A firm that rents recovery equipment to hospitals and homes needs a knee continuous passive motion device. After surgery, the patient lies in bed while the device slowly bends and straightens one knee for hours. Units go out to a new patient every few weeks. They are carried by van, knocked, stood on the floor and stepped on, then wiped with disinfectant. Anything touching the skin must come off for washing.

A carer sets the device to the leg without tools, and chooses speed and end angles. The patient, lying down, must be able to stop it and make it back off. One sensing fault must not drive the knee past the set angles. In a power cut the leg stays where it is, and a carer can free it without tools. It should be quiet enough to doze beside.

| Item | Target or limit |
|---|---|
| Volume | 200 a year |
| Knee travel | 0 to 110° |
| Leg weight | up to 30 kg: thigh 20, lower leg 7.4, foot 2.6 |
| Torque on the knee beyond the leg's weight | 25 N m at most, both ways |
| Mean speed | adjustable, 50 to 180° a minute |
| Thigh, hip joint to knee | 350 to 440 mm |
| Knee to sole | 400 to 510 mm |
| Foot angle | 25° toes up to 35° toes down |
| Space on the bed | 1,100 x 400 mm |
| Complete mass | 18 kg |
| Stepped on, on the part that rests on the bed | 700 N |
| Gaps that close in motion | 25 mm or more for a finger (ISO 13854) |
| Duty | 10 hours a day |
| Supply and safety | 230 V, IEC 60601-1 |

## Design

**What the leg asks of the machine**

The leg lies on a thigh frame and a calf frame, hinged beside the knee. The thigh frame pivots near the bed, and the calf frame rolls along it. With the knee straight and the thigh at its middle setting, the rollers carry about 113 N of a 30 kg leg, 448 mm beyond the knee. Less the calf (74 N at 174 mm) and foot (26 N at 407 mm), that leaves 27 N m to hold at the knee. In full flexion the sign turns, and the drive must push.

**Where to drive it**

Driving the carriage along the bed is the obvious alternative, but the knee angle then depends on the thigh setting. The carriage position that gives 0° at the middle setting gives 18° with the thigh 52 mm longer, so every patient would need new end stops. A motor at the knee must give at least 27 + 25 = 52 N m beside the patient's leg, and twists the frame from one side.

I put one screw jack under the knee, from the thigh frame to the calf frame. Its length depends on the knee angle alone: 520 mm between pins at 0°, 277 mm at 110°, a stroke of 243 mm. Its lever about the knee is 80 mm when straight, 149 mm at most and 94 mm at 110°.

The straight leg therefore needs 27 / 0.080 = 340 N, or about 370 N with the frames. With the thigh at its longest the knee must hold 32 N m, which makes 400 N, or about 440 N with the frames. Both are estimates to be tested. I rate the jack at 600 N and cap it at 800 N.

**A screw that holds in a power cut**

A ball screw wastes less, but it runs back under the leg and needs a brake. A Tr14 x 3 screw has a lead angle of 4.4° and locks by itself. At about 37% efficiency, with 17.9:1 gears at 85%, 600 N asks 600 x 3 / (2π x 0.37 x 17.9 x 0.85) = 51 N mm of the motor. A 30 W motor at 3,000 rpm gives 95 N mm. The jack moves at 3,000 / 60 / 17.9 x 3 = 8.4 mm/s.

The screw does not turn. A bronze nut turns in two 6804 ball bearings, and the screw retracts into a stainless tube. Buckling is remote: the 10.5 mm core over 368 mm stands about 9 kN. Ten turns of thread carry 600 N at about 1 MPa.

The first wheel is acetal, for quiet running at motor speed; the second stage is steel. Hard stops lie 6 mm beyond the stroke in extension and 3 mm in flexion.

**Limiting the torque on a stiff knee**

A motor current limit is simple, but the lever changes too much. A ceiling that just lifts the straight leg, 370 N, meets a lever of 149 mm at mid travel. The leg needs only about 90 N there, so the knee could see (370 - 90) x 0.149 = 42 N m.

I measure the jack's force instead. It hangs between two 20 x 5 mm uprights, with strain gauges 40 mm below the trunnion, where only the jack bends them. At 600 N each sees 300 x 40 / 333 = 36 MPa. If a gauge fails, the 800 N cap allows (800 + 90) x 0.149 = 133 N m where the leg's weight helps the jack push, so the board reads each gauge alone and stops if they differ. The board subtracts the leg's weight; the carer sets that weight and the thigh's length on two knobs.

**Knowing the angle twice**

A potentiometer on the far knee reads the angle. Its arm has a fork that slides on a dowel, so play in the hinge does not load it. Separately, a magnet on the screw's tail opens two reed switches, clamped by the carer at the end angles, through the non-magnetic tube. Each reed carries the coil of its own direction relay, so it cuts the motor whatever the logic does. A misplaced slider guards nothing, so the board first proves both reeds on an empty run, with no leg's weight subtracted. The hand switch holds the run relay, and each new start goes the other way.

**Frames that fit many legs**

The side tubes are 17 x 2 mm with 12.7 mm tubes sliding inside, clamped by hand knobs. The thigh moves 78 mm shorter and 52 mm longer, the foot 30 and 120 mm. With the thigh at its longest, each hip leg takes about 110 N x 152 mm = 16.7 N m, which is 107 MPa in S355 steel.

The thigh bow takes the jack. At 800 N each end sees at most 400 N x 135 mm = 54 N m, or 188 MPa in 15 x 3 mm S355 tube.

The hip pivot lies under the thigh and not at the hip joint, which would put metal beside the pelvis. The link is therefore about 110 mm shorter than the thigh, and the leg shifts a little on its fleece.

**Base, rails and fingers**

The base is a 22 x 1.8 mm tube bow with two box cross members. Acetal rollers on 608 bearings run in folded channels. In deep flexion the roller load falls almost to nothing, so the upper flange keeps them in.

The hip bow is cranked 18 mm ahead of its pin, and the rollers trail the trunnion by 28 mm. They keep a finger's 25 mm from the hip bow to base bow, bed and drive cover, and from the jack's tail to the bed. An extension with a post slides out 150 mm at the foot end on two rubber feet of its own, and the thigh tubes carry two traction sockets.

**Making 200 a year**

Nothing here repays a mould. Frames are bent and sawn tube, welded in jigs; knee, hip and trunnion holes are machined in line afterwards, because welding pulls them. Covers and the control box are laser cut and folded. Gear plates are laser-cut aluminium blanks with their seats bored in one set-up, to hold the gear centres. Pins and rollers are turned, gears hobbed, and the small switch sliders and hand switch shells sintered in nylon. Motor, screw with nut, bearings, bushes, knobs, gauges and transformer are bought.

**Mains away from the bed**

A separate box holds the fused inlet, medical transformer and board; case, panel and hood are each earthed. A nominal 24 V reaches the splint, through one cable with slack for the 490 mm its plug travels. The reed leads are coiled to follow their sliders.

**Assembly and service**

The calf frame rolls into the rails before rubber buffers close them. The hip and knees are pinned, then the jack, built on the bench, is hung in its trunnion and its eye pinned. Foot support, canvas and fleece follow. Two clips free the eye pin, and with the cables unplugged, their ties opened and the two trunnion screws out the whole jack can be exchanged. Fleece clings to hook tape and comes off for washing.

**Check against the brief**

- Volume: met, with no moulds needed.
- Knee travel: met, 0 to 110° at every thigh setting; the rollers keep about 6 mm from the end buffer at worst. If both limits fail with the thigh at its longest, they meet the buffers about 2° past straight, before the jack's own hard stop.
- Leg weight: met by calculation, about 440 N with the thigh at its longest, against 600 N.
- Torque limit: to be tested, and it relies on the carer. A weight knob left at 30 kg for a 15 kg leg would hide about 32 / 2 = 16 N m at the straight knee with the thigh at its longest, so the board weighs the resting leg and refuses a wrong setting; how finely has to be tested.
- Speed: the top is met, 110° in 29 s or 228° a minute; the slow end under load is to be tested.
- Thigh: about 330 to 460 mm, to be tested on people. Knee to sole: met, 383 to 533 mm inside the fleece.
- Foot: met, 30° up and 40° down.
- Space: met, about 980 x 353 mm at the longest leg, or 1,062 mm long with the extension out.
- Mass: my budget is 14 kg, but the pieces add up to an estimated 15.7 kg. Within 18 kg, to be weighed.
- Stepped on: met on the base tube, 700 x 440 / 4 / 534 = 144 MPa in S235. Met with the extension drawn out too: unsupported, its legs would reach about 268 MPa, so two rubber feet fill the 7 mm under its crosspiece, which leaves 700 x 267 / 4 / 296 = 158 MPa, even on one leg.
- Finger gaps: 25 mm round the hip bow and under the jack's tail, to be gauged. Missed where the uprights pass 7 mm above the cross members, where the chassis comes within about 5 mm of the channels' edges and 20 mm of the drive cover with the knee straight, where the calf bow then comes within about 10 mm of the screw's spiral cover, where the rollers run in their open channels, and in the closing angle right beside each knee hinge. Uprights, chassis, calf bow and cross members must be redrawn for 25 mm, or guarded. Rubber lips that part round the axle must close the channels, and washable sleeves the hinges, with the angle dial left in sight; both have to be tried with a test finger.
- Duty: not shown. The jack's load turns from pull to push every cycle, so the fatigue life of the frame's welds has to be worked out, and wear tested.
- Noise, single faults and IEC 60601-1: to be tested.
- Setting without tools: met, by hand knobs, a clamping lever and thumb screws.
- Disinfectant, knocks and van: to be tested; the sintered nylon is porous and must be sealed first.
- Power cut: the screw holds, since 37% efficiency means a friction angle of about 7°, against its lead angle of 4.4°. There is no manual release; the carer opens the foot strap and lifts the leg out. That takes no tools, but has to be tried with a 30 kg leg and a bent knee; if one carer can't do it, the jack needs a hand release.

**Fingers and knees still at risk**

The rubber lips, the hinge sleeves and a cure for the tight gaps at uprights, chassis and calf bow are not in the model that follows. They hold up release, and so do the board's three checks, on gauges, reeds and leg weight, until they are tested.

design.py (build123d, millimetres) builds the pieces and their assembly, and ends with product, the parts list, where each made piece names the folder of its shop programs. Part 1 of 4:

FILE: design.py
"""Knee continuous passive motion splint with its control box and hand switch."""
from math import acos, atan2, cos, degrees, hypot, pi, radians, sin, sqrt, tan

from build123d import *


# ---------------------------------------------------------------- linkage
HIP_X, HIP_Z = -15, 50
THIGH_ANGLE, FLEXION, FOOT_ANGLE = 73, 85, 27
FLEXION_RANGE, FOOT_RANGE = (0, 110), (-30, 40)
THIGH_RANGE, CALF_RANGE, EXTENSION_RANGE = (-78, 52), (-30, 120), (0, 150)
THIGH_L, HIP_DROP = 299, 55  # hip pin from the knee, along and below the thigh tubes
EYE_X, EYE_DROP = 136, 60  # the jack's eye, likewise
TRUNNION_X, TRUNNION_DROP = 378, 140  # along and below the calf tubes
AXLE_TRAIL = 28  # the rollers trail the trunnion, and so keep the jack's tail a finger's 25 above the bed
ANKLE_X = 444
CRADLE = 130  # half the width between tube centres

# ---------------------------------------------------------------- base
BASE_D, BASE_WALL, BASE_R, BASE_Y = 22, 1.8, 78, 135
BASE_FRONT, BASE_END = -17, 795
SLEEVE_T, SLEEVE_L, SLEEVE_WRAP = 1.5, 38, 356
SLEEVE_Y = BASE_Y - BASE_R - SLEEVE_L / 2 - 1
SHOE_T, SHOE_WRAP = 3.5, 120  # rubber under the two front sleeves
SHOE_R = BASE_D / 2 + SLEEVE_T
BASE_Z = SHOE_R + SHOE_T
CROSS_W, CROSS_H, CROSS_WALL, CROSS_R, CROSS_L = 25, 15, 1.5, 3, 253
CROSS_X = (315, 755)
BASE_FOOT_D, BASE_FOOT_H, BASE_FOOT_Y = 16, BASE_Z - CROSS_H / 2, 105
RAIL_X, RAIL_L, RAIL_Y = 185, 611, 80
RAIL_H, RAIL_W, RAIL_T = 35, 18, 2
RAIL_Z = BASE_Z + CROSS_H / 2
BUFFER_D, BUFFER_IN = 12, 7  # rubber end buffers
EXTENSION_D, EXTENSION_WALL, EXTENSION_R, EXTENSION_X, EXTENSION_L = 18, 1.5, 70, 872, 310
EXTENSION_FOOT_L, EXTENSION_FOOT_H = 24, 11  # they carry the crosspiece when the drawn-out extension is stepped on
EXTENSION_FOOT_Y = BASE_Y - EXTENSION_R - EXTENSION_FOOT_L / 2 - 1
BASE_KNOB_X = 780
POST_D, POST_H, POST_STUD, POST_BOSS_D, POST_BOSS_H = 18, 69, 13, 16, 23
POST_HOLE = 8.5  # lets the tap through
HIP_LUG_W, HIP_LUG_R, HIP_PIN_D, HIP_BUSH_D = 30, 11, 10, 12
HIP_LUG_WAY = (HIP_X - BASE_FRONT, 0, HIP_Z - BASE_Z)
HIP_LUG_L = hypot(*HIP_LUG_WAY)

# ---------------------------------------------------------------- tube frames
TUBE_D, TUBE_WALL = 17, 2
INNER_D, INNER_WALL = 12.7, 2
BOSS_D, BOSS_H, BASE_BOSS_H, KNOB_STUD = 12, 20, 23, 20
THIGH_TUBE = (16, 199)  # from the knee
THIGH_KNOB_X = 188
SOCKET_X, SOCKET_L = 29, 45
HIP_BOW_X, HIP_BOW_LEG, HIP_BOW_FLAT, HIP_BOW_R = 313, 209, 90, 23
HIP_CRANK, HIP_BOW_DROP = 18, 53  # the hip bow crosses ahead of its pin, and leaves a finger's 25 to base bow, bed and drive cover at every setting
HIP_BOW_LEAN = HIP_BOW_X - THIGH_L + HIP_CRANK
TRAY_X, TRAY_T, TRAY_FLAT, TRAY_SLOPE, TRAY_WING, TRAY_CORNER = (205, 283), 1.5, 35, 24, 64, 8  # it passes between thigh hammock and thigh bow when the thigh is set short
TRAY_DROP = HIP_BOW_DROP - INNER_D / 2
THIGH_BOW_X, THIGH_BOW_DROP = 153, 55  # it stays a finger's 25 from the drive's front at full flexion
THIGH_BOW_D, THIGH_BOW_WALL, THIGH_BOW_FLAT, THIGH_BOW_R = 15, 3, 70, 40
BOW_D, BOW_WALL, BOW_R = 12, 2, 30
STRUT_D, STRUT_WALL = 14, 3  # of the chassis
CALF_TUBE = (28, 290)
CALF_KNOB_X = 264
CALF_BOW_X, CALF_BOW_DROP, CALF_BOW_FLAT = 80, 62, 50
CHASSIS_X, CHASSIS_LEAN = 276, 24.5
CHASSIS_SIDE = [(CRADLE, 0), (91, -68), (86, -165), (46, -225)]
GUSSET_L, GUSSET_T, GUSSET_TOE, GUSSET_CLIP = 48, 3, 3, 6  # between calf tube and chassis, under the fleece
FOOT_BOW_X, FOOT_BOW_LEG, FOOT_BOW_R = 469, 364, 70
CHEEK_T, HIP_CHEEK_R, JACK_CHEEK_R, PLAY, WELD_GAP = 4, 10, 9, 0.5, 0.1

HIP_BOW_PATH = [(HIP_BOW_LEG, -CRADLE, 0), (0, -CRADLE, 0), (HIP_BOW_LEAN, -HIP_BOW_FLAT, -HIP_BOW_DROP),
                (HIP_BOW_LEAN, HIP_BOW_FLAT, -HIP_BOW_DROP), (0, CRADLE, 0), (HIP_BOW_LEG, CRADLE, 0)]


def both_sides(side):
    """The path of a bow that is symmetric about its y axis."""
    return [(-x, y, 0) for x, y in side] + [(x, y, 0) for x, y in side[::-1]]


BASE_PATH = both_sides([(BASE_Y, BASE_END - BASE_FRONT), (BASE_Y, 0)])
EXTENSION_PATH = both_sides([(BASE_Y, EXTENSION_L), (BASE_Y, 0)])
FOOT_BOW_PATH = both_sides([(CRADLE, FOOT_BOW_LEG), (CRADLE, 0)])
THIGH_BOW_PATH = both_sides([(CRADLE, 0), (THIGH_BOW_FLAT, -THIGH_BOW_DROP)])
CALF_BOW_PATH = both_sides([(CRADLE, 0), (CALF_BOW_FLAT, -CALF_BOW_DROP)])
CHASSIS_PATH = both_sides(CHASSIS_SIDE)

# ---------------------------------------------------------------- hinges
PIN_D, BUSH_D, BUSH_FLANGE, FIT = 8, 10, 1, 0.04  # pins in flanged plain bushes
TONGUE_T, TANG_W, TANG_L = 8, 10, 6
CLEVIS_W, CLEVIS_R, CLEVIS_SLOT, CLEVIS_DEPTH = 22, 9, 11.6, 16
CLEVIS_SPIGOT_D, CLEVIS_SPIGOT_L = TUBE_D - 2 * TUBE_WALL - 2 * WELD_GAP, 5
HEX_AF, HEX_H = 13, 4
PIVOT_D, PIVOT_BUSH_D, PIVOT_AF, PIVOT_THREAD, PIVOT_THREAD_L = 12, 14, 17, 8, 10  # the jack's trunnion screws
KNEE_PILOT_D, KNEE_PILOT_L, KNEE_THREAD_L = 10, 6, 13.5
KNEE_HEAD_Y = CLEVIS_W / 2 + 0.1
KNEE_SHANK = KNEE_HEAD_Y + CLEVIS_SLOT / 2
DIAL_R, DIAL_T, DIAL_Y, DIAL_SECTOR, DIAL_BOSS_X, DIAL_BOSS_D = 40, 2, 18, (190, 311), 54, 10
POINTER_ANGLE, POINTER_L, POINTER_T = 206, 36, 1
TICK_STEP, TICK_L, TICK_R = 10, 6, DIAL_R - 2
TICKS = [POINTER_ANGLE + FLEXION - a for a in range(FLEXION_RANGE[0], FLEXION_RANGE[1] + 1, TICK_STEP)]
SENSOR_Y, SENSOR_SHAFT, SENSOR_THREAD, POINTER_THREAD = 30, 6, 9, 7
SENSOR_BOSS_X = (DIAL_BOSS_X, 30)  # two screws keep the bracket from turning, and so the sensor on the knee's axis
SENSOR_PLUG_Z, TIE_EYE = 7, 3.2
SENSOR_FLAT, SENSOR_PEG_AT, SENSOR_PEG_D = 1.5, 8.5, 2.4  # the case's peg clocks the sensor to the thigh, the shaft's flat to its arm
SENSOR_FLAT_ANGLE = 180 - sum(FLEXION_RANGE) / 2  # from the arm: at mid flexion the flat faces the peg, and the wiper is at mid track
ARM_Y, ARM_T, ARM_HUB_R, ARM_W, ARM_L, FORK_PLAY, FORK_DEPTH = 17, 6, 7, 10, 26, 0.05, 8  # its fork slides on the dowel, so the sensor feels only the turn
DOWEL_X, DOWEL_D, DOWEL_L = 21, 4, 20  # in the far clevis, it clocks the sensor's arm to the calf
DOWEL_Y = ARM_Y + ARM_T - DOWEL_L
UPRIGHT_W, UPRIGHT_T, UPRIGHT_Y = 20, 5, 27
UPRIGHT_CRANK, UPRIGHT_R = 80, 16
GAUGE_DROP, GAUGE_SIZE, GAUGE_SOCKET = 40, (18, 16, 3), (16, 10, 10)  # below the trunnion, only the jack's force bends an upright
AXLE_D, BEARING_Y, AXLE_THREAD = 12, 66, 10
ROLLER_D, ROLLER_W = 30, 11.5
B608, B685, B6804 = (8, 22, 7), (5, 11, 5), (20, 32, 7)  # bore, outside, width; the nut gear passes the 685 on its way in
TIGHT, LAY_TIGHT, SEAT_PLAY = 0.01, 0.008, 0.01  # journals are m5, seats H7
AXLE_Z = RAIL_Z + RAIL_T + ROLLER_D / 2

# ---------------------------------------------------------------- foot support
PLATE_W, PLATE_T, PLATE_SPAN, PLATE_CLIP = 110, 4, (-48, 187), (22, 40)
ANKLE_LUG_W, ANKLE_GAP, ANKLE_STOP, FRICTION_D, FRICTION_BORE, FRICTION_T = 28, 20, 10, 36, 10, 2
BRACKET_T, BRACKET_H, BRACKET_SCREW, BRACKET_TAPER, ANKLE_BORE = 2, 72, 28, 48, 6.1
BRACKET_Y = ANKLE_LUG_W / 2 + FRICTION_T
ANKLE_BOLT_L, ANKLE_SQUARE, ANKLE_NECK = 70, 6.4, 4.6  # cup square bolt DIN 603 M6, its neck at the longest
NECK_RECESS_D, NECK_RECESS_DEPTH = 10, 1.5  # the bolt's neck ends free in the lug, so its head squeezes bracket and washer
ANKLE_SPACER_D, ANKLE_SPACER_L, ANKLE_FLANGE_D, ANKLE_FLANGE_T = 14, 22, 34, 4  # carries the lever out past the foot plate
LEVER_L, LEVER_H, LEVER_RISE, LEVER_THREAD, LEVER_ANGLE = 65, 34, 15, 14, 10
PLATE_X = -(ANKLE_GAP + BRACKET_T + PLATE_T)

FLEECE, FOOT_FLEECE, HIP_FLEECE = 12, 5, 5
THIGH_R, CALF_R, SLING_FLAT = 80, 58, 5
THIGH_PAD, THIGH_FLAP_END, THIGH_SAG = (64, 210), 126, 36
CALF_PAD, CALF_FLAP_START, CALF_SKIRT_END, CALF_SAG, CALF_FLAP = (44, 255), 92, 319, 38, 95
SEAM_PATH, SEAM_W, SEAM_T = [(87, -3), (107, -3), (147, -20)], 8, 1.5  # the taped seam on each skirt of the calf pad
HAMMOCK_T, HAMMOCK_GAP = 1.5, 0.2  # canvas under the fleece
THIGH_HAMMOCK = (-THIGH_TUBE[1], -SOCKET_X - SOCKET_L - 3)
THIGH_LOOPS = [(-THIGH_KNOB_X + 8, -THIGH_BOW_X - 10), (-THIGH_BOW_X + 10, THIGH_HAMMOCK[1])]  # each side of the thigh bow
CALF_NOTCH_X, CALF_NOTCH_Y = 64, 66  # room for the back of the bent knee
CALF_HAMMOCK, CALF_LOOPS = (CALF_NOTCH_X, CALF_PAD[1]), [(CALF_BOW_X + 10, CHASSIS_X - GUSSET_L - 4)]
HEEL_X, HEEL_DEPTH, HEEL_RIM = 355, 90, 8
BOOT_AT, BOOT_LEAN, BOOT_L, BOOT_R = (-133, 17), 22, 140, 38
STRAP_T, STRAP_W, STRAP_X = 2, 50, 45
SOLE_FOLD_Z, SOLE_FOLD_R = 180, 11

# ---------------------------------------------------------------- jack; x from the trunnion, toward the foot
COVER_X, COVER_Y, COVER_Z, SHEET = (-239, -85), (-33, 66), (-35, 45), 1.2
FRONT_X, FRONT_T = -238, 8
MOTOR_PLATE_X, MOTOR_PLATE_T = -155, 10
REAR_X, REAR_T = -110, 12
GEAR_X = MOTOR_PLATE_X + MOTOR_PLATE_T
INSIDE_Y = (COVER_Y[0] + SHEET, COVER_Y[1] - SHEET)
INSIDE_Z = (COVER_Z[0] + SHEET, COVER_Z[1] - SHEET - PLAY)
BEVEL, BEVEL_Y = 30, 18  # the floor rises on the far side, and so stays a finger's 25 from the rail
FLOOR_EDGE = INSIDE_Y[1] - PLAY
BEVEL_Z = COVER_Z[0] + (FLOOR_EDGE - BEVEL_Y) * tan(radians(BEVEL))
COVER_SCREWS = [(FRONT_X + FRONT_T / 2, 0), (REAR_X + REAR_T / 2, 12)]
FLOOR_SCREW_Y, FOLDED_HOLE = 9, 3.8
SOCKET_AT, SOCKET_D, SOCKET_PITCH, SOCKET_FLANGE_D, COUPLING_D = (-217, 29), 18, 0.75, 20, 16  # IEC 61076-2-106: an M16 coupling in a body of M18 x 0.75
STAGE_1, STAGE_2, BACKLASH = (0.5, 18, 76), (0.8, 17, 72), 0.05  # module, pinion, wheel
LAY_ANGLE, MOTOR_ANGLE, MOTOR_SCREW_ANGLE = 41, -47, 50
MOTOR_D, MOTOR_L, MOTOR_SPIGOT, MOTOR_PCD, MOTOR_SHAFT, MOTOR_RPM = 42, 66, 17.5, 29, 5, 3000  # 775 frame
SCREW_D, LEAD, SCREW_L, SPIGOT_D, SPIGOT_L, TAIL_D = 14, 3, 392, 8, 15, 10  # Tr14 x 3, with overtravel of 6 in extension and 3 in flexion
NUT_L, NUT_FLANGE_D, NUT_FLANGE_T, NUT_PCD = 30, 38, 5, 31
NUT_X = GEAR_X - B6804[2]
NUT_GEAR_X, NUT_GEAR_W, HUB_D = NUT_X + NUT_L - 2, 11, 23.5
WHEEL_X, WHEEL_W, WHEEL_HUB_D, WHEEL_L, WHEEL_SEAT, WHEEL_PIN, WHEEL_PIN_D = -141, 6, 16, 13, 8, 9.5, 2.5
LAY_TEETH = (-125, -112)
PINION_X, PINION_W = -142, 8
PILLAR_D, PILLAR_SEAT = 8, 2
PILLARS = [(-24, -27), (-24, 35), (32, -18), (58, 35)]
STANDOFFS = [(-2, -28), (2, 37), (44, 34)]
WIRE_WAY, WIRE_WAY_D, GROMMET_BORE = (-11, 35), 10, 8.4
HARNESS_AT, HARNESS_SIZE, HARNESS_SCREW, HARNESS_EAR = (-15, 5), (10, 18, 22), (-25, 5), 2  # the motor's and sensors' own socket
GUIDE_D, GUIDE_FLANGE_D, GUIDE_FLANGE_T, CUP_D, CUP_L, GUIDE_HUB_D, GUIDE_HUB_L = 39, 42, 2, 35, 32, 22, 8
SPIRAL_BORE, SPIRAL_D, SPIRAL_TURNS = 15, (18, 34), 6  # the screw's cover; it closes to 30 and opens to 300
NUT_FLOAT, LAY_FLOAT = 0.2, 0.3  # end float of the two shafts
JACK_RATED, JACK_PEAK = 600, 800  # newtons
EYE_R, EYE_W, EYE_FLAT, EYE_SHOULDER, EYE_L, EYE_PIN_X, EYE_PIN_D = 9, 10, 17, 21, 34, 27, 4
PISTON_L, MAGNET_D, MAGNET_BORE, MAGNET_T, TAIL_WASHER_T = 24, 24, 15, 4, 2
JACK_D, JACK_WALL, JACK_END, JACK_PILOT = 30, 1.5, 210, 2
JACK_X, JACK_SEAT = REAR_X + REAR_T - JACK_PILOT, JACK_D + 2 * WELD_GAP
FLANGE_D, FLANGE_T, FLANGE_PCD = 58, 4, 48
CAP_T, CAP_CHAMFER, CAP_L = 4, 3, 23  # its spigot is the jack's stop in flexion
CAP_PIN_IN, CAP_PIN_D, CAP_PIN_L, CAP_VENT = 9, 4, 10, 3
TRUNNION_D, TRUNNION_Y, TRUNNION_HOLE = 16, UPRIGHT_Y - BUSH_FLANGE - PLAY, 8.5  # the tube's holes let the tap through
STRIP_D, STRIP_Z = 4, 20
STRIP_POSTS, STRIP_POST_D, STRIP_POST_H, STRIP_REST_H = (-88, 200), 8, 12, 8.5  # the sliders can be set over the whole stroke
SLIDER_X, SLIDER_L, SLIDER_Y, SLIDER_TOP = (-29, 130), 26, (-6, 17), 27
REED_X = (SLIDER_X[0] - 7, SLIDER_X[1] + 7)  # each stands out toward its end of the stroke
REED_D, REED_L, REED_AT, INSERT_D, INSERT_L, THUMB_L = 4, 20, (12.5, 13.5), 4, 4, 20
REED_LEAD_D, LEAD_COIL_R = 2.2, 7

# ---------------------------------------------------------------- control box and hand switch
BOX_AT, BOX_TURN = (85, -351), -5.5
BOX_L, BOX_W, BOX_H, BOX_LIP, BOX_SLOPE, BOX_FOOT = 268, 198, 113, 18, 42.5, 6
BOX_SCREWS, BOX_SCREW_Z, BOX_FLANGE, BOX_GAP = (62, 195), 9, 18, 0.15
BOX_IN = SHEET + BOX_GAP  # the side flanges lie against the hood
REAR_LIP, REAR_FLANGE, REAR_SCREWS = 20, 14, [(y, BOX_H - 12) for y in (50, BOX_W - 50)]  # the hood's lip holds the top of the rear wall
PANEL_T, PANEL_FLANGE = 2, 20
PANEL_SCREWS = [(13, 40), (13, BOX_W - 40)]
HANDLE_D, HANDLE_X, HANDLE_L, HANDLE_H, HANDLE_R, HANDLE_IN = 8, 16, 107, 26, 12, 15
HANDLE_THREAD = 8
ROCKER_AT, ROCKER_CUT = (105, 139), (30, 22)
LAMP_AT, SPEED_AT, LIMITS_AT = (73, 92), (43, 131), [(32, 38), (54, 38)]
LOAD_AT, LOAD_PITCH, LOAD_SCALE, LOAD_TICKS = (60, 38), 28, (58, 30, 0.8), 7  # two knobs on the rear wall tell the load limit the limb's weight and the thigh's length
POT_TURN, SPEED_KNOB_D, SETTING_KNOB_D, POT_HOLE, POT_TICK_IN, POT_TICK_L = 270, 15, 10, 7.2, 2, 3
SCALES = [(SPEED_AT, SPEED_KNOB_D, 7), *[(at, SETTING_KNOB_D, len(TICKS)) for at in LIMITS_AT]]  # place, knob, ticks
BOARD_AT, BOARD_L, BOARD_W, BOARD_T, BOARD_IN, BOARD_Z = (108, BOX_W / 2), 100, 160, 1.6, 5, 8
BOARD_HOLES = [(sx * (BOARD_L / 2 - BOARD_IN), sy * (BOARD_W / 2 - BOARD_IN)) for sx in (-1, 1) for sy in (-1, 0, 1)]
HEADERS = {"supply": (43, 14), "drive": (43, 50), "hand": (43, -58), "panel": (-43, -38), "gauges": (43, -16), "thigh": (-35, -71)}  # on the board
TRANSFORMER_AT, TRANSFORMER_D, TRANSFORMER_H = (212, 125), 84, 38
EARTH_AT, PANEL_EARTH, HOOD_EARTH, STUD_D, STUD_L = (235, 55), (114, 60), (235, 60), 4, 10
STAYS, STAY_AF, STAY_L = [(114, 11), (114, BOX_W - 11)], 8, BOX_H - 2 * SHEET - PANEL_T  # they carry the top of the panel
INLET_AT, INLET_CUT, INLET_PITCH = (100, 75), (27.5, 31.5), 40  # IEC 60320 C14
GLANDS = [(28, 75), (165, 75)]
CLINCH_HOLE = {3: 4.2, 4: 5.4}
HAND_AT, HAND_L, HAND_W, HAND_H, HAND_WALL, HAND_R = (-88, -191), 140, 62, 28, 2.5, 6
HAND_ROCKER_X, HAND_CABLE_D, HAND_SLEEVE_D = 42, 4, 7
HAND_BOSSES = [(sx * (HAND_L / 2 - 8), sy * (HAND_W / 2 - 8)) for sx in (-1, 1) for sy in (-1, 1)]


# ---------------------------------------------------------------- frames of the links
def polar(r, angle, centre=(0, 0)):
    return (centre[0] + r * cos(radians(angle)), centre[1] + r * sin(radians(angle)))


def spot(frame, x=0, y=0, z=0):
    return (frame * Pos(x, y, z)).position


def way(frame, x, y, z):
    return spot(frame, x, y, z) - spot(frame)


def pin_spacing(flexion):
    """From the jack's eye to its trunnion."""
    eye, trunnion = hypot(EYE_X, EYE_DROP), hypot(TRUNNION_X, TRUNNION_DROP)
    between = pi - radians(flexion) - atan2(EYE_DROP, EYE_X) - atan2(TRUNNION_DROP, TRUNNION_X)
    return sqrt(eye**2 + trunnion**2 - 2 * eye * trunnion * cos(between))


SIDE = Rot(90, 0, 0)  # a side view's x and y become x and z
END = Plane.YZ.location  # an end view's x and y become y and z
THIGH = Pos(HIP_X, 0, HIP_Z) * Rot(0, -THIGH_ANGLE, 0) * Pos(THIGH_L, 0, HIP_DROP)
CALF = THIGH * Rot(0, FLEXION, 0)
FOOT = CALF * Pos(ANKLE_X, 0, 0) * Rot(0, FOOT_ANGLE, 0)
EYE, TRUNNION = spot(THIGH, -EYE_X, 0, -EYE_DROP), spot(CALF, TRUNNION_X, 0, -TRUNNION_DROP)
JACK = Pos(TRUNNION) * Rot(0, degrees(atan2(EYE.Z - TRUNNION.Z, TRUNNION.X - EYE.X)), 0)
BOX = Pos(*BOX_AT, BOX_FOOT) * Rot(0, 0, BOX_TURN)
PANEL = Pos(0, 0, BOX_LIP) * Rot(0, -BOX_SLOPE, 0)  # in the box
HAND = Pos(*HAND_AT, HAND_W / 2) * SIDE
ROD_X = -pin_spacing(FLEXION)
STROKE = [pin_spacing(f) + ROD_X for f in FLEXION_RANGE[::-1]]
TAIL_X = ROD_X + EYE_L + SCREW_L
UPRIGHT_L = (spot(CALF, TRUNNION_X + AXLE_TRAIL, 0, -TRUNNION_DROP).Z - AXLE_Z) / cos(radians(FLEXION - THIGH_ANGLE))
AXLE = spot(CALF, TRUNNION_X + AXLE_TRAIL, 0, -TRUNNION_DROP - UPRIGHT_L)
CHASSIS_FOOT = polar(CHASSIS_SIDE[-1][1], 90 + CHASSIS_LEAN, (CHASSIS_X - TRUNNION_X, TRUNNION_DROP))
STRUT = Pos(CHASSIS_X, 0, 0) * Rot(0, -CHASSIS_LEAN, 0) * END  # on the calf
STRUT_WAY = (spot(STRUT, *CHASSIS_SIDE[1]) - spot(STRUT, *CHASSIS_SIDE[0])).normalized()  # down from the far calf tube
LAY_AT = polar(STAGE_2[0] * (STAGE_2[1] + STAGE_2[2]) / 2, LAY_ANGLE)
MOTOR_AT = polar(STAGE_1[0] * (STAGE_1[1] + STAGE_1[2]) / 2, MOTOR_ANGLE, LAY_AT)
MOTOR_SCREWS = [polar(MOTOR_PCD / 2, MOTOR_SCREW_ANGLE + a, MOTOR_AT) for a in (0, 180)]
FLANGE_SCREWS = [polar(FLANGE_PCD / 2, 45 + 90 * k) for k in range(4)]
NUT_SCREWS = [polar(NUT_PCD / 2, 90 * k) for k in range(4)]
RATIO = STAGE_1[2] / STAGE_1[1] * STAGE_2[2] / STAGE_2[1]
UP = (Align.CENTER, Align.CENTER, Align.MIN)
DOWN = (Align.CENTER, Align.CENTER, Align.MAX)


# ---------------------------------------------------------------- sketches
def outline(points, plane=Plane.XY):
    """A polygon; a third number rounds that corner."""
    corners = [p[:2] for p in points]
    if sum(a[0] * b[1] - b[0] * a[1] for a, b in zip(corners, corners[1:] + corners[:1])) < 0:
        corners.reverse()
    with BuildSketch(plane) as sketch:
        Polygon(*corners, align=None)
        for x, y, radius in (p for p in points if len(p) > 2):
            fillet(sketch.vertices().sort_by_distance((x, y, 0))[0], radius)
    return sketch.sketch


def half_section(outside, inside=None):
    """For a revolve about z: (radius, z) along the outside and along the bore, both in the same direction."""
    inside = inside or [(0, outside[0][1]), (0, outside[-1][1])]
    return outline(outside + inside[::-1], Plane.XZ)


def strip(start, heading, t, steps, plane):
    """Section of folded sheet that lies to the left of its path. A step is a flat length or (angle, inside radius)."""
    here, faces = Vector(*start), []
    for step in steps:
        ahead, left = Vector(*polar(1, heading)), Vector(*polar(1, heading + 90))
        if isinstance(step, tuple):
            angle, radius = step
            pivot = Axis(here + left * (radius + t if angle > 0 else -radius), (0, 0, 1))
            turn = lambda p, share: (p - pivot.position).rotate(Axis.Z, angle * share) + pivot.position
            faces.append([[turn(p, share) for share in (0, 0.5, 1)] for p in (here, here + left * t)])
            heading += angle
        else:
            faces.append([[p, p + ahead * step] for p in (here, here + left * t)])
        here = faces[-1][0][-1]
    edges = [Edge.make_three_point_arc(*p) if len(p) == 3 else Edge.make_line(*p) for face in faces for p in face]
    edges += [Edge.make_line(faces[k][0][k], faces[k][1][k]) for k in (0, -1)]
    return plane * Face(Wire.combine(edges)[0])


def gear_outline(module, teeth, z=0):
    """Involute teeth of 20 degrees, the first one on the x axis."""
    pitch = module * teeth / 2
    base, root, tip = pitch * cos(radians(20)), pitch - 1.25 * module, pitch + module
    involute = lambda r: tan(acos(min(base / r, 1))) - acos(min(base / r, 1))
    half = lambda r: degrees((pi * module / 2 - BACKLASH) / (2 * pitch) + involute(pitch) - involute(r))
    low, edges = max(base, root), []
    for k in range(teeth):
        a, step = 360 * k / teeth, 360 / teeth
        for s in (-1, 1):
            edges.append(Edge.make_three_point_arc(*[polar(r, a + s * half(r)) for r in (low, (low + tip) / 2, tip)]))
            if low > root:
                edges.append(Edge.make_line(polar(root, a + s * half(low)), polar(low, a + s * half(low))))
        edges.append(Edge.make_line(polar(tip, a - half(tip)), polar(tip, a + half(tip))))
        edges.append(Edge.make_line(polar(root, a + half(low)), polar(root, a + step - half(low))))
    return Pos(0, 0, z) * Face(Wire.combine(edges)[0])


def cheek_outline(radius, hole, tube_at, tube_d):
    """An eye at the origin that stands on a tube."""
    reach, angle = hypot(*tube_at), degrees(atan2(tube_at[1], tube_at[0]))
    with BuildSketch() as sketch:
        Circle(radius)
        Rectangle(reach - tube_d / 4, 2 * radius, rotation=angle, align=(Align.MIN, Align.CENTER))
        with Locations(tube_at):
            Circle(tube_d / 2, mode=Mode.SUBTRACT)
        Circle(hole / 2, mode=Mode.SUBTRACT)
    return sketch.sketch


def bent_tube(path, d, wall, radius):
    with BuildPart() as part:
        with BuildLine() as centre:
            FilletPolyline(*path, radius=radius)
        with BuildSketch(Plane(path[0], z_dir=Vector(path[1]) - Vector(path[0]))):
            Circle(d / 2)
            if wall:
                Circle(d / 2 - wall, mode=Mode.SUBTRACT)
        sweep(path=centre.wire())
    return part.part


def bore(at, along, d, depth, point=False):
    """A drilled hole, to subtract."""
    tip = [(0, depth + d / 2 / tan(radians(59)))] if point else [(0, depth)]
    with BuildPart() as part:
        revolve(outline([(0, 0), (d / 2, 0), (d / 2, depth)] + tip, Plane.XZ), Axis.Z)
    return Plane(at, z_dir=along) * part.part


LEAD_IN = 0.4


def mouth(at, along, d):
    """The lead-in chamfer of a bore, to subtract."""
    with BuildPart() as part:
        Cone(d / 2 + LEAD_IN, d / 2 - LEAD_IN, 2 * LEAD_IN, align=UP)
    return Plane(at, z_dir=along) * part.part


TAP_DRILL = {3: 2.5, 4: 3.3, 5: 4.2, 6: 5, 8: 6.8}
TAP_RUN = 3  # drilled on beyond a blind thread


def tapped(at, along, d, depth):
    """A blind tapped hole, to subtract."""
    return bore(at, along, d, depth).fuse(bore(at, along, TAP_DRILL[d], depth + TAP_RUN, point=True))


# ---------------------------------------------------------------- base
def make_base_bow():
    with BuildPart() as part:
        add(bent_tube(BASE_PATH, BASE_D, BASE_WALL, BASE_R))
        with Locations(*[(s * BASE_Y, BASE_KNOB_X - BASE_FRONT, 0) for s in (-1, 1)]):
            Cylinder(3.3, BASE_D, align=UP, mode=Mode.SUBTRACT)
    return part.part


def make_extension():
    with BuildPart() as part:
        add(bent_tube(EXTENSION_PATH, EXTENSION_D, EXTENSION_WALL, EXTENSION_R))
        Cylinder(POST_HOLE / 2, EXTENSION_D, align=UP, mode=Mode.SUBTRACT)
    return part.part


def make_cross_member():
    with BuildPart() as part:
        with BuildSketch():
            RectangleRounded(CROSS_W, CROSS_H, CROSS_R)
            RectangleRounded(CROSS_W - 2 * CROSS_WALL, CROSS_H - 2 * CROSS_WALL, CROSS_R - CROSS_WALL, mode=Mode.SUBTRACT)
        extrude(amount=CROSS_L / 2, both=True)
        with Locations((0, 0, BASE_Y), (0, 0, -BASE_Y)):
            Cylinder(BASE_D / 2, 2 * CROSS_W, rotation=(0, 90, 0), mode=Mode.SUBTRACT)
    return part.part


def make_rail():
    leg, web, corner = RAIL_W - 2 * RAIL_T, RAIL_H - 4 * RAIL_T, (90, RAIL_T)
    with BuildPart() as part:
        extrude(strip((-RAIL_H / 2, RAIL_W), -90, RAIL_T, [leg, corner, web, corner, leg], Plane.YZ), RAIL_L / 2, both=True)
        with GridLocations(RAIL_L - 2 * BUFFER_IN, 1, 2, 1):
            Cylinder(2.25, 2 * RAIL_T, mode=Mode.SUBTRACT)
    return part.part


def hip_lug_outline():
    return cheek_outline(HIP_LUG_R, HIP_BUSH_D, (-HIP_LUG_L, 0), BASE_D)


def make_hip_lug():
    with BuildPart() as part:
        extrude(hip_lug_outline(), HIP_LUG_W / 2, both=True)
        for s in (-1, 1):
            add(mouth((0, 0, s * HIP_LUG_W / 2), (0, 0, -s), HIP_BUSH_D), mode=Mode.SUBTRACT)
    return part.part


def boss_foot(d, tube_d):
    """Where a notched boss begins, from the axis of its tube."""
    return round(sqrt(tube_d**2 - d**2) / 2 - 0.5, 1)


def notched_boss(d, height, tube_d, thread, blind=None):
    """A tapped boss along z for a tube that lies along x."""
    with BuildPart() as part:
        with Locations((0, 0, height)):
            Cylinder(d / 2, height - boss_foot(d, tube_d), align=DOWN)
        Cylinder(tube_d / 2, 2 * d, rotation=(0, 90, 0), mode=Mode.SUBTRACT)
        add(tapped((0, 0, height), (0, 0, -1), thread, blind or height), mode=Mode.SUBTRACT)
    return part.part


def make_base_boss():
    return notched_boss(BOSS_D, BASE_BOSS_H, BASE_D, 6)


def make_clamp_boss():
    return notched_boss(BOSS_D, BOSS_H, TUBE_D, 6)


def make_post_boss():
    return notched_boss(POST_BOSS_D, POST_BOSS_H, EXTENSION_D, 8)


def stud(d, pitch, length):
    """A thread below z = 0 with its chamfer and its relief, from the tip up."""
    core, relief = d / 2 - 0.75 * pitch, 2 if pitch <= 1 else 2.5
    return [(core, -length), (d / 2, -length + 0.75 * pitch), (d / 2, -relief), (core, -relief), (core, 0)]


POST = stud(8, 1.25, POST_STUD) + [(POST_D / 2, 0), (POST_D / 2, POST_H - 1), (POST_D / 2 - 1, POST_H)]


def make_post():
    with BuildPart() as part:
        revolve(half_section(POST), Axis.Z)
    return part.part


def make_base_sleeve():
    with BuildPart() as part:
        extrude(strip((0, BASE_D / 2), 0, SLEEVE_T, [(-SLEEVE_WRAP, BASE_D / 2)], Plane.YZ), SLEEVE_L / 2, both=True)
    return part.part


def make_base_shoe():
    with BuildPart() as part:
        extrude(strip((0, SHOE_R), 0, SHOE_T, [(-SHOE_WRAP, SHOE_R)], Plane.YZ), SLEEVE_L / 2, both=True)
    return part.part


def make_extension_foot():
    """A block cut from rubber sheet, hollowed for the extension's crosspiece."""
    with BuildPart() as part:
        Box(EXTENSION_D, EXTENSION_FOOT_L, EXTENSION_FOOT_H, align=UP)
        with Locations((0, 0, BASE_Z)):
            Cylinder(EXTENSION_D / 2, 2 * EXTENSION_FOOT_L, rotation=(90, 0, 0), mode=Mode.SUBTRACT)
    return part.part


# ---------------------------------------------------------------- thigh
def make_hip_bow():
    return bent_tube(HIP_BOW_PATH, INNER_D, INNER_WALL, HIP_BOW_R)


def make_hip_cheek():
    with BuildPart() as part:
        extrude(cheek_outline(HIP_CHEEK_R, HIP_PIN_D, (HIP_CRANK, HIP_DROP - HIP_BOW_DROP), INNER_D), CHEEK_T / 2, both=True)
    return part.part


def trough(drop, t, radius, crease):
    """Half of a shallow trough along the thigh; its underside is creased so far from the middle."""
    taken = (radius + t) * tan(radians(TRAY_SLOPE / 2))
    return strip((0, -drop), 0, t, [crease - taken, (TRAY_SLOPE, radius), TRAY_WING - taken], Plane.YZ.offset(-TRAY_X[0]))


def make_hip_tray():
    with BuildPart() as part:
        extrude(trough(TRAY_DROP, TRAY_T, TRAY_T, TRAY_FLAT), TRAY_X[1] - TRAY_X[0], dir=(-1, 0, 0))
        fillet(part.faces().sort_by(Axis.Y)[-1].edges().sort_by(SortBy.LENGTH)[:2], TRAY_CORNER)
        mirror(about=Plane.XZ)
    return part.part


def clipped_pin(d, grip, groove_d, groove_w):
    """Outline of a pin with an E-clip groove (DIN 6799) at each end of its grip."""
    r, end = (d - FIT) / 2, grip / 2 + groove_w + 2.5
    top = [(r, grip / 2), (groove_d / 2, grip / 2), (groove_d / 2, grip / 2 + groove_w), (r, grip / 2 + groove_w), (r, end - 0.6), (r - 0.6, end)]
    return [(x, -z) for x, z in top[::-1]] + top


HIP_CHEEK_Y = HIP_LUG_W / 2 + BUSH_FLANGE + PLAY
EYE_CHEEK_Y = EYE_W / 2 + BUSH_FLANGE + PLAY
HIP_GRIP, EYE_GRIP = 2 * (HIP_CHEEK_Y + CHEEK_T + PLAY), 2 * (EYE_CHEEK_Y + CHEEK_T + PLAY)
HIP_PIN, EYE_PIN = clipped_pin(HIP_PIN_D, HIP_GRIP, 8, 1.1), clipped_pin(PIN_D, EYE_GRIP, 6, 0.8)


def make_hip_pin():
    with BuildPart() as part:
        revolve(half_section(HIP_PIN), Axis.Z)
    return part.part


def make_eye_pin():
    with BuildPart() as part:
        revolve(half_section(EYE_PIN), Axis.Z)
    return part.part


def side_tube(length, knob=None):
    """A length of frame tube along z; the hole for the clamp knob faces +x."""
    with BuildPart() as part:
        with BuildSketch():
            Circle(TUBE_D / 2)
            Circle(TUBE_D / 2 - TUBE_WALL, mode=Mode.SUBTRACT)
        extrude(amount=length)
        if knob:
            add(bore((0, 0, knob), (1, 0, 0), 6.6, TUBE_D), mode=Mode.SUBTRACT)
    return part.part


def make_thigh_tube():
    return side_tube(THIGH_TUBE[1] - THIGH_TUBE[0], THIGH_KNOB_X - THIGH_TUBE[0])


def make_calf_tube():
    return side_tube(CALF_TUBE[1] - CALF_TUBE[0], CALF_KNOB_X - CALF_TUBE[0])


def make_traction_socket():
    return side_tube(SOCKET_L)


def notched_bow(path, d, wall, radius, lean=0):
    """A crosspiece in the xy plane, notched for the side tubes."""
    with BuildPart() as part:
        add(bent_tube(path, d, wall, radius))
        with Locations(path[0], path[-1]):
            Cylinder(TUBE_D / 2, 4 * d, rotation=(lean, 0, 0), mode=Mode.SUBTRACT)
    return part.part


def make_thigh_bow():
    return notched_bow(THIGH_BOW_PATH, THIGH_BOW_D, THIGH_BOW_WALL, THIGH_BOW_R)


def make_jack_cheek():
    with BuildPart() as part:
        extrude(cheek_outline(JACK_CHEEK_R, PIN_D, (EYE_X - THIGH_BOW_X, EYE_DROP - THIGH_BOW_DROP), THIGH_BOW_D), CHEEK_T / 2, both=True)
    return part.part


# ---------------------------------------------------------------- knee
def make_knee_tongue():
    with BuildPart() as part:
        with BuildSketch():
            Circle(TUBE_D / 2)
            Rectangle(THIGH_TUBE[0], TUBE_D, align=(Align.MAX, Align.CENTER))
            Rectangle(THIGH_TUBE[0] + TANG_L, TANG_W, align=(Align.MAX, Align.CENTER))
            Circle(BUSH_D / 2, mode=Mode.SUBTRACT)
        extrude(amount=TONGUE_T / 2, both=True)
    return part.part


def clevis_outline(length=CALF_TUBE[0]):
    with BuildSketch() as sketch:
        Circle(CLEVIS_R)
        Rectangle(length, 2 * CLEVIS_R, align=(Align.MIN, Align.CENTER))
    return sketch.sketch


def make_knee_clevis():
    """Both knees have the dowel's hole; only the far one takes a dowel."""
    with BuildPart() as part:
        extrude(clevis_outline(), CLEVIS_W / 2, both=True)
        with BuildSketch(Plane.YZ.offset(CALF_TUBE[0])):
            Circle(CLEVIS_SPIGOT_D / 2)
        extrude(amount=CLEVIS_SPIGOT_L)
        Box(2 * CLEVIS_DEPTH, 4 * CLEVIS_R, CLEVIS_SLOT, mode=Mode.SUBTRACT)
        Cylinder(PIN_D / 2, CLEVIS_W, align=UP, mode=Mode.SUBTRACT)
        Cylinder(3, CLEVIS_W, align=DOWN, mode=Mode.SUBTRACT)
        add(bore((DOWEL_X, 0, CLEVIS_W / 2), (0, 0, -1), DOWEL_D, CLEVIS_W / 2 - DOWEL_Y, point=True), mode=Mode.SUBTRACT)
        for x, d in ((0, PIN_D), (DOWEL_X, DOWEL_D)):
            add(mouth((x, 0, CLEVIS_W / 2), (0, 0, -1), d), mode=Mode.SUBTRACT)
    return part.part


def shoulder(d, shank, end):
    """Outline of a shoulder screw's threaded end and its shank, up to the head at z = 0."""
    r = (d - FIT) / 2
    return [(x, z - shank) for x, z in end] + [(r - 0.3, -shank), (r, 0.3 - shank), (r, 0)]


KNEE_PIN_TOP = HEX_H + KNEE_PILOT_L
KNEE_PIN_SHANK = shoulder(PIN_D, KNEE_SHANK, stud(6, 1, KNEE_THREAD_L))
PIVOT_SHANK = shoulder(PIVOT_D, UPRIGHT_Y + UPRIGHT_T + PLAY - TRUNNION_Y, stud(PIVOT_THREAD, 1.25, PIVOT_THREAD_L))
KNEE_PIN_PILOT = [(KNEE_PILOT_D / 2, HEX_H), (KNEE_PILOT_D / 2, KNEE_PIN_TOP - 0.3), (KNEE_PILOT_D / 2 - 0.3, KNEE_PIN_TOP)]


def hexagon(across_flats, z=0):
    with BuildSketch(Plane.XY.offset(z)) as sketch:
        RegularPolygon(across_flats / 2, 6, major_radius=False)
    return sketch.sketch


def hex_pin(shank, pilot=None, across_flats=HEX_AF):
    with BuildPart() as part:
        extrude(hexagon(across_flats), HEX_H)
        revolve(half_section(shank), Axis.Z)
        if pilot:
            revolve(half_section(pilot), Axis.Z)
    return part.part


def make_knee_pin():
    with BuildPart() as part:
        add(hex_pin(KNEE_PIN_SHANK, KNEE_PIN_PILOT))
        add(tapped((0, 0, KNEE_PIN_TOP), (0, 0, -1), 4, POINTER_THREAD), mode=Mode.SUBTRACT)
    return part.part


def make_sensor_pin():
    return hex_pin(KNEE_PIN_SHANK)


def sensor_arm_outline():
    with BuildSketch() as sketch:
        Circle(ARM_HUB_R)
        Rectangle(ARM_L, ARM_W, align=(Align.MIN, Align.CENTER))
        fillet(sketch.vertices().group_by(Axis.X)[-1], 1)
        fillet(sketch.vertices().filter_by_position(Axis.X, 1, ARM_HUB_R - 1), 5)
    return sketch.sketch


FORK_W, ARM_SCREW_WAY = DOWEL_D + FORK_PLAY, (*polar(1, SENSOR_FLAT_ANGLE), 0)


def make_sensor_arm():
    with BuildPart() as part:
        extrude(sensor_arm_outline(), ARM_T)
        with BuildSketch():
            Circle(SENSOR_SHAFT / 2)
            with Locations((ARM_L, 0)):
                SlotOverall(2 * FORK_DEPTH, FORK_W)
        extrude(amount=ARM_T, mode=Mode.SUBTRACT)
        add(mouth((0, 0, ARM_T), (0, 0, -1), SENSOR_SHAFT), mode=Mode.SUBTRACT)
        add(bore((0, 0, ARM_T / 2), ARM_SCREW_WAY, 3, 2 * ARM_HUB_R), mode=Mode.SUBTRACT)
    return part.part


def make_pivot_screw():
    return hex_pin(PIVOT_SHANK, across_flats=PIVOT_AF)


def make_dial_boss():
    return notched_boss(DIAL_BOSS_D, DIAL_Y, TUBE_D, 4)


def make_sensor_boss():
    return notched_boss(DIAL_BOSS_D, SENSOR_Y, TUBE_D, 4, blind=SENSOR_THREAD)


def dial_outline():
    with BuildSketch() as sketch:
        with BuildLine():
            rim = CenterArc((0, 0), DIAL_R, DIAL_SECTOR[0], DIAL_SECTOR[1] - DIAL_SECTOR[0])
            leg, foot = -DIAL_BOSS_X - 7, (rim @ 0).Y
            FilletPolyline(rim @ 1, (5, 9), (leg, 9), (leg, foot), rim @ 0, radius=4)
        make_face()
        Circle(KNEE_PILOT_D / 2 + 0.15, mode=Mode.SUBTRACT)
        with Locations((-DIAL_BOSS_X, 0)):
            Circle(2.25, mode=Mode.SUBTRACT)
    return sketch.sketch


def make_dial():
    with BuildPart() as part:
        extrude(dial_outline(), DIAL_T, dir=(0, 0, 1))
        with Locations(*[Pos(*polar(TICK_R - TICK_L / 2, a), DIAL_T) * Rot(0, 0, a) for a in TICKS]):
            Box(TICK_L, 0.2, 0.3, align=DOWN, mode=Mode.SUBTRACT)
    return part.part


def make_pointer():
    with BuildPart() as part:
        with BuildSketch():
            Circle(4.5)
            Polygon((0, -1.6), (POINTER_L, -0.8), (POINTER_L, 0.8), (0, 1.6), align=None)
            Circle(2.15, mode=Mode.SUBTRACT)
        extrude(amount=POINTER_T)
    return part.part


def make_sensor_bracket():
    with BuildPart() as part:
        extrude(outline([(14, -14, 10), (14, 14, 10), (-20, 20, 8), (-DIAL_BOSS_X - 7, 7, 5), (-DIAL_BOSS_X - 7, -7, 5)]), DIAL_T)
        Cylinder(5.1, 2 * DIAL_T, mode=Mode.SUBTRACT)
        with Locations((-SENSOR_PEG_AT, 0)):
            Cylinder(SENSOR_PEG_D / 2 + 0.1, 2 * DIAL_T, mode=Mode.SUBTRACT)
        with Locations(*[(-x, 0) for x in SENSOR_BOSS_X]):
            Cylinder(2.25, 2 * DIAL_T, mode=Mode.SUBTRACT)
    return part.part


# ---------------------------------------------------------------- calf and carriage
def make_calf_bow():
    return notched_bow(CALF_BOW_PATH, BOW_D, BOW_WALL, BOW_R)


def make_chassis():
    return notched_bow(CHASSIS_PATH, STRUT_D, STRUT_WALL, BOW_R, CHASSIS_LEAN)


def make_gusset():
    """From the crossing of the two tubes' axes; its corner is clipped round their weld."""
    leg = STRUT_WAY.get_angle(Vector(1, 0, 0))
    on_leg = lambda along, out=0: polar(STRUT_D / 2 + out, leg + 90, polar(along, leg))
    root = (TUBE_D / 2 - on_leg(0)[1]) / sin(radians(leg))
    corners = [(on_leg(root)[0] - GUSSET_CLIP, TUBE_D / 2), (-GUSSET_L, TUBE_D / 2), (-GUSSET_L, TUBE_D / 2 + GUSSET_TOE),
               on_leg(GUSSET_L, GUSSET_TOE), on_leg(GUSSET_L), on_leg(root + GUSSET_CLIP)]
    with BuildPart() as part:
        extrude(outline(corners), GUSSET_T / 2, both=True)
    return part.part


def make_upright():
    """Straight from the trunnion to below the chassis, and cranked from there to the axle."""
    axle = (AXLE_TRAIL, -UPRIGHT_L)
    with BuildPart() as part:
        with BuildSketch():
            with BuildLine() as spine:
                FilletPolyline((0, 0), (0, -UPRIGHT_CRANK), axle, radius=UPRIGHT_R)
            SlotArc(spine.wire(), UPRIGHT_W)
            Circle(PIVOT_BUSH_D / 2, mode=Mode.SUBTRACT)
            with Locations(axle):
                Circle(AXLE_D / 2 + WELD_GAP, mode=Mode.SUBTRACT)
            with Locations(CHASSIS_FOOT):
                Circle(STRUT_D / 2 + WELD_GAP, mode=Mode.SUBTRACT)
        extrude(amount=UPRIGHT_T / 2, both=True)
    return part.part


AXLE_END = BEARING_Y + B608[2] - 0.2
AXLE_HALF = [(AXLE_D / 2, BEARING_Y - 0.3), (AXLE_D / 2 - 0.3, BEARING_Y), (B608[0] / 2, BEARING_Y), (B608[0] / 2, AXLE_END - 0.4), (B608[0] / 2 - 0.4, AXLE_END)]


def make_axle():
    with BuildPart() as part:
        revolve(half_section([(r, -z) for r, z in AXLE_HALF[::-1]] + AXLE_HALF), Axis.Z)
        for s in (-1, 1):
            add(tapped((0, 0, s * AXLE_END), (0, 0, -s), 5, AXLE_THREAD), mode=Mode.SUBTRACT)
    return part.part


ROLLER = [(ROLLER_D / 2 - 0.5, 0), (ROLLER_D / 2, 0.5), (ROLLER_D / 2, ROLLER_W - 1.8), (ROLLER_D / 2 - 1.8, ROLLER_W)]
ROLLER_SEAT = B608[1] - 0.08  # the shoulder and the rail's web keep the roller on its bearing
ROLLER_BORE = [(B608[1] / 2 + 0.4, 0), (ROLLER_SEAT / 2, 0.4), (ROLLER_SEAT / 2, B608[2]), (9.5, B608[2]), (9.5, ROLLER_W)]


def make_roller():
    with BuildPart() as part:
        revolve(half_section(ROLLER, ROLLER_BORE), Axis.Z)
    return part.part


# ---------------------------------------------------------------- foot support
def make_foot_bow():
    return bent_tube(FOOT_BOW_PATH, INNER_D, INNER_WALL, FOOT_BOW_R)


def ankle_lug_outline():
    """The bracket's web lands on one flat of the nose at each end of the tilt."""
    tube = FOOT_BOW_X - ANKLE_X
    low, high = (180 - a for a in FOOT_RANGE)
    nose = [polar(ANKLE_STOP, high - 90, polar(ANKLE_GAP, high)), polar(ANKLE_GAP, high), polar(ANKLE_GAP, low), polar(ANKLE_STOP, low + 90, polar(ANKLE_GAP, low))]
    with BuildSketch() as sketch:
        Polygon(*nose, (ANKLE_STOP, 2 - FRICTION_D / 2), (tube - 3, -8), (tube - 3, 8), (ANKLE_STOP, FRICTION_D / 2 - 2), align=None)
        with Locations((tube, 0)):
            Circle(INNER_D / 2, mode=Mode.SUBTRACT)
    return sketch.sketch

def make_ankle_lug():
    with BuildPart() as part:
        extrude(ankle_lug_outline(), ANKLE_LUG_W / 2, both=True)
        Cylinder(ANKLE_BORE / 2, ANKLE_LUG_W, mode=Mode.SUBTRACT)
        with Locations((0, 0, ANKLE_LUG_W / 2)):
            Hole(NECK_RECESS_D / 2, NECK_RECESS_DEPTH)
    return part.part


def make_ankle_bracket():
    nose, corner, flat = FRICTION_D / 2, (90, BRACKET_T), -ANKLE_GAP + BRACKET_T
    with BuildPart() as part:
        steps = [ANKLE_GAP - flat, corner, 2 * (BRACKET_Y - BRACKET_T), corner, ANKLE_GAP - flat]
        extrude(strip((ANKLE_GAP, BRACKET_Y + BRACKET_T), 180, BRACKET_T, steps, Plane.XY), BRACKET_H / 2, both=True)
        apex = nose / cos(radians(BRACKET_TAPER))
        root = apex - BRACKET_H / 2 * tan(radians(BRACKET_TAPER))
        side = [(PLATE_X, -BRACKET_H / 2), (root, -BRACKET_H / 2), (apex, 0, nose), (root, BRACKET_H / 2), (PLATE_X, BRACKET_H / 2)]
        extrude(outline(side, Plane.XZ), PLATE_W, both=True, mode=Mode.INTERSECT)
        with BuildSketch(Plane.XZ):
            Rectangle(ANKLE_SQUARE + 0.2, ANKLE_SQUARE + 0.2)
        extrude(amount=PLATE_W, mode=Mode.SUBTRACT)
        add(bore((0, 0, 0), (0, 1, 0), 6.2, PLATE_W), mode=Mode.SUBTRACT)
        for s in (-1, 1):
            add(bore((PLATE_X, 0, s * BRACKET_SCREW), (1, 0, 0), CLINCH_HOLE[4], 10), mode=Mode.SUBTRACT)
    return part.part


ANKLE_SPACER = [(ANKLE_FLANGE_D / 2, 0), (ANKLE_FLANGE_D / 2, ANKLE_FLANGE_T - 1), (ANKLE_SPACER_D / 2, ANKLE_FLANGE_T + 2),
                (ANKLE_SPACER_D / 2, ANKLE_SPACER_L - 0.4), (ANKLE_SPACER_D / 2 - 0.4, ANKLE_SPACER_L)]
ANKLE_SPACER_BORE = 6.4


def make_ankle_spacer():
    with BuildPart() as part:
        revolve(half_section(ANKLE_SPACER), Axis.Z)
        Hole(ANKLE_SPACER_BORE / 2)
    return part.part


def foot_plate_outline():
    (heel, toe), w = PLATE_SPAN, PLATE_W / 2
    side = [(w, heel, 8), (w, toe - PLATE_CLIP[1], 10), (w - PLATE_CLIP[0], toe, 8)]
    return outline(side + [(-x, y, r) for x, y, r in side[::-1]])


def make_foot_plate():
    with BuildPart() as part:
        extrude(foot_plate_outline(), PLATE_T)
        with Locations(Plane.XY.offset(PLATE_T)), GridLocations(1, 2 * BRACKET_SCREW, 1, 2):
            CounterSinkHole(2.25, 4.5, counter_sink_angle=90)
    return part.part


# ---------------------------------------------------------------- fleece
def sling(sag, radius, roll_z, roll_r, past=None, t=FLEECE):
    """From the middle of a pad or hammock, round a limb of that radius, up to the roll on its side tube, and so many degrees past its top."""
    across, up, turns = CRADLE - SLING_FLAT, roll_z + sag - radius - t, radius + t + roll_r
    slope = sqrt(across**2 + up**2 - turns**2)
    angle = degrees(atan2(up, across) + atan2(turns, slope))
    return [SLING_FLAT, (angle, radius), slope] + ([(-angle - past, roll_r)] if past else [])


def hammock(sag, radius, band, loops):
    """A band whose ends go round the side tubes and close under it with hook-and-loop tape."""
    r, bend, back = TUBE_D / 2, 10, 30
    rise = sling(sag + HAMMOCK_T, radius + FLEECE, 0, r, t=HAMMOCK_T)
    turns, a = r + bend + HAMMOCK_T, radians(back)
    across = (2 * r - HAMMOCK_GAP - turns * (1 - cos(a))) / sin(a)
    closure = [(-180 - back, r), across, (back, bend), rise[-1] - turns * sin(a) - across * cos(a) - 2]
    with BuildPart() as part:
        for (x0, x1), steps in [(band, rise)] + [(span, rise + closure) for span in loops]:
            extrude(strip((0, -sag - HAMMOCK_T), 0, HAMMOCK_T, steps, Plane.YZ.offset(x0)), x1 - x0, dir=(1, 0, 0))
        mirror(about=Plane.XZ)
    return part.part


def make_thigh_hammock():
    return hammock(THIGH_SAG, THIGH_R, THIGH_HAMMOCK, THIGH_LOOPS)


def make_calf_hammock():
    return hammock(CALF_SAG, CALF_R, CALF_HAMMOCK, CALF_LOOPS)


def make_thigh_pad():
    half = lambda past: strip((0, -THIGH_SAG), 0, FLEECE, sling(THIGH_SAG, THIGH_R, TUBE_D / 2, TUBE_D, past), Plane.YZ.offset(-THIGH_PAD[0]))
    with BuildPart() as part:
        extrude(half(45), THIGH_PAD[1] - THIGH_PAD[0], dir=(-1, 0, 0))
        extrude(half(143), THIGH_FLAP_END - THIGH_PAD[0], dir=(-1, 0, 0))
        mirror(about=Plane.XZ)
    return part.part


def make_hip_pad():
    crease = TRAY_FLAT - TRAY_T * tan(radians(TRAY_SLOPE / 2))
    with BuildPart() as part:
        extrude(trough(TRAY_DROP - TRAY_T, HIP_FLEECE, HIP_FLEECE, crease), TRAY_X[1] - TRAY_X[0], dir=(-1, 0, 0))
        mirror(about=Plane.XZ)
    return part.part


def make_calf_pad():
    roll_z, flap_z = TUBE_D / 2 + HAMMOCK_T - FLEECE, -CALF_SAG - HAMMOCK_T - 0.5
    skirt = roll_z - flap_z - FLEECE
    over = sling(CALF_SAG, CALF_R, roll_z, FLEECE, 90) + [skirt, (-90, FLEECE)]
    with BuildPart() as part:
        extrude(strip((0, -CALF_SAG), 0, FLEECE, over, Plane.YZ.offset(CALF_PAD[0])), CALF_PAD[1] - CALF_PAD[0], dir=(1, 0, 0))
        extrude(strip((0, -CALF_SAG), 0, FLEECE, over[:2] + [CALF_NOTCH_Y], Plane.YZ.offset(CALF_NOTCH_X)), CALF_NOTCH_X, dir=(-1, 0, 0), mode=Mode.SUBTRACT)
        extrude(strip((CRADLE, flap_z), 180, FLEECE, [CALF_FLAP], Plane.YZ.offset(CALF_FLAP_START)), CALF_PAD[1] - CALF_FLAP_START, dir=(1, 0, 0))
        extrude(strip((CRADLE + FLEECE, roll_z - 5), -90, FLEECE, [skirt - 5, (-90, FLEECE)], Plane.YZ.offset(CALF_PAD[1])), CALF_SKIRT_END - CALF_PAD[1], dir=(1, 0, 0))
        mirror(about=Plane.XZ)
    return part.part


def make_seam_tape():
    with BuildPart() as part:
        extrude(outline(SEAM_PATH + [(x, z - SEAM_W) for x, z in SEAM_PATH[::-1]]), SEAM_T / 2, both=True)
    return part.part


def heel_form(grow=0, front=0, rim=0):
    """The heel cup's inside, bottom up, with its origin at the back of the foot bow."""
    r = INNER_D / 2 + grow
    with BuildPart() as part:
        with Locations((r, 0, HEEL_DEPTH + grow)):
            Box(FOOT_BOW_X - HEEL_X + r + front, 2 * (CRADLE + r), HEEL_DEPTH + grow + HEEL_RIM + rim, align=(Align.MAX, Align.CENTER, Align.MAX))
        open_faces = [part.faces().sort_by(Axis.X)[0], part.faces().sort_by(Axis.Z)[0]]
        fillet([e for e in part.edges() if not any(e in f.edges() for f in open_faces)], FOOT_BOW_R + r)
    return part.part


def make_heel_pad():
    with BuildPart() as part:
        add(heel_form(FLEECE))
        add(heel_form(0, 1, 1), mode=Mode.SUBTRACT)
    return part.part


def make_sole_pad():
    steps = [SOLE_FOLD_Z - PLATE_SPAN[0] - 2, (-198, SOLE_FOLD_R), 58]
    with BuildPart() as part:
        extrude(strip((0, PLATE_SPAN[0] + 2), 90, FOOT_FLEECE, steps, Plane.XZ), PLATE_W / 2, both=True)
    return part.part


BOOT = Pos(BOOT_AT[0], 0, BOOT_AT[1]) * Rot(0, BOOT_LEAN - 90, 0)  # on the foot: x up the instep, z out of it


def arch(grow, t, start, length):
    """A wrap over the instep, with long sides."""
    corner = (-90, BOOT_R + grow)
    steps = [200, corner, PLATE_W - 2 * BOOT_R, corner, 200]
    return extrude(strip((-PLATE_W / 2 - grow, -FOOT_FLEECE - BOOT_R - 200), 90, t, steps, Plane.YZ.offset(start)), length, dir=(1, 0, 0), mode=Mode.PRIVATE)


def on_boot(points):
    return [(p.X, p.Z) for p in (spot(BOOT.inverse(), x, 0, z) for x, z in points)]


def make_boot():
    low, edge = -FOOT_FLEECE - BOOT_R - 2, PLATE_X + PLATE_T
    side = [(0, 5), (0, low)] + on_boot([(-98, -32), (-55, -42), (edge, -42), (edge, 150)]) + [(BOOT_L, low), (BOOT_L, 5)]
    with BuildPart() as part:
        add(arch(0, FOOT_FLEECE, -100, 300))
        extrude(outline(side, Plane.XZ), PLATE_W, both=True, mode=Mode.INTERSECT)
    return part.part


def make_instep_strap():
    low = -FOOT_FLEECE - BOOT_R - 2
    band = [(STRAP_X + STRAP_W, low), (STRAP_X + STRAP_W, 5), (STRAP_X, 5), (STRAP_X, low)]
    with BuildPart() as part:
        add(arch(FOOT_FLEECE, STRAP_T, -100, 300))
        with BuildPart(mode=Mode.INTERSECT):
            extrude(outline(band + on_boot([(-22, 20), (0, 26), (42, 33), (44, 45), (12, 54), (-17, 66)]), Plane.XZ), PLATE_W)
            extrude(outline(band + [(STRAP_X, low - 30), (STRAP_X + STRAP_W, low - 30)], Plane.XZ), -PLATE_W)
    return part.part


# ---------------------------------------------------------------- jack
def plate_blank(t):
    (y0, y1), (z0, z1) = INSIDE_Y, INSIDE_Z
    crease = BEVEL_Y - SHEET * tan(radians(BEVEL / 2))
    with BuildPart() as part:
        extrude(outline([(y0, z0, 2), (crease, z0, 2), (y1, z0 + (y1 - crease) * tan(radians(BEVEL)), 2), (y1, z1, 2), (y0, z1, 2)]), t)
    return part.part
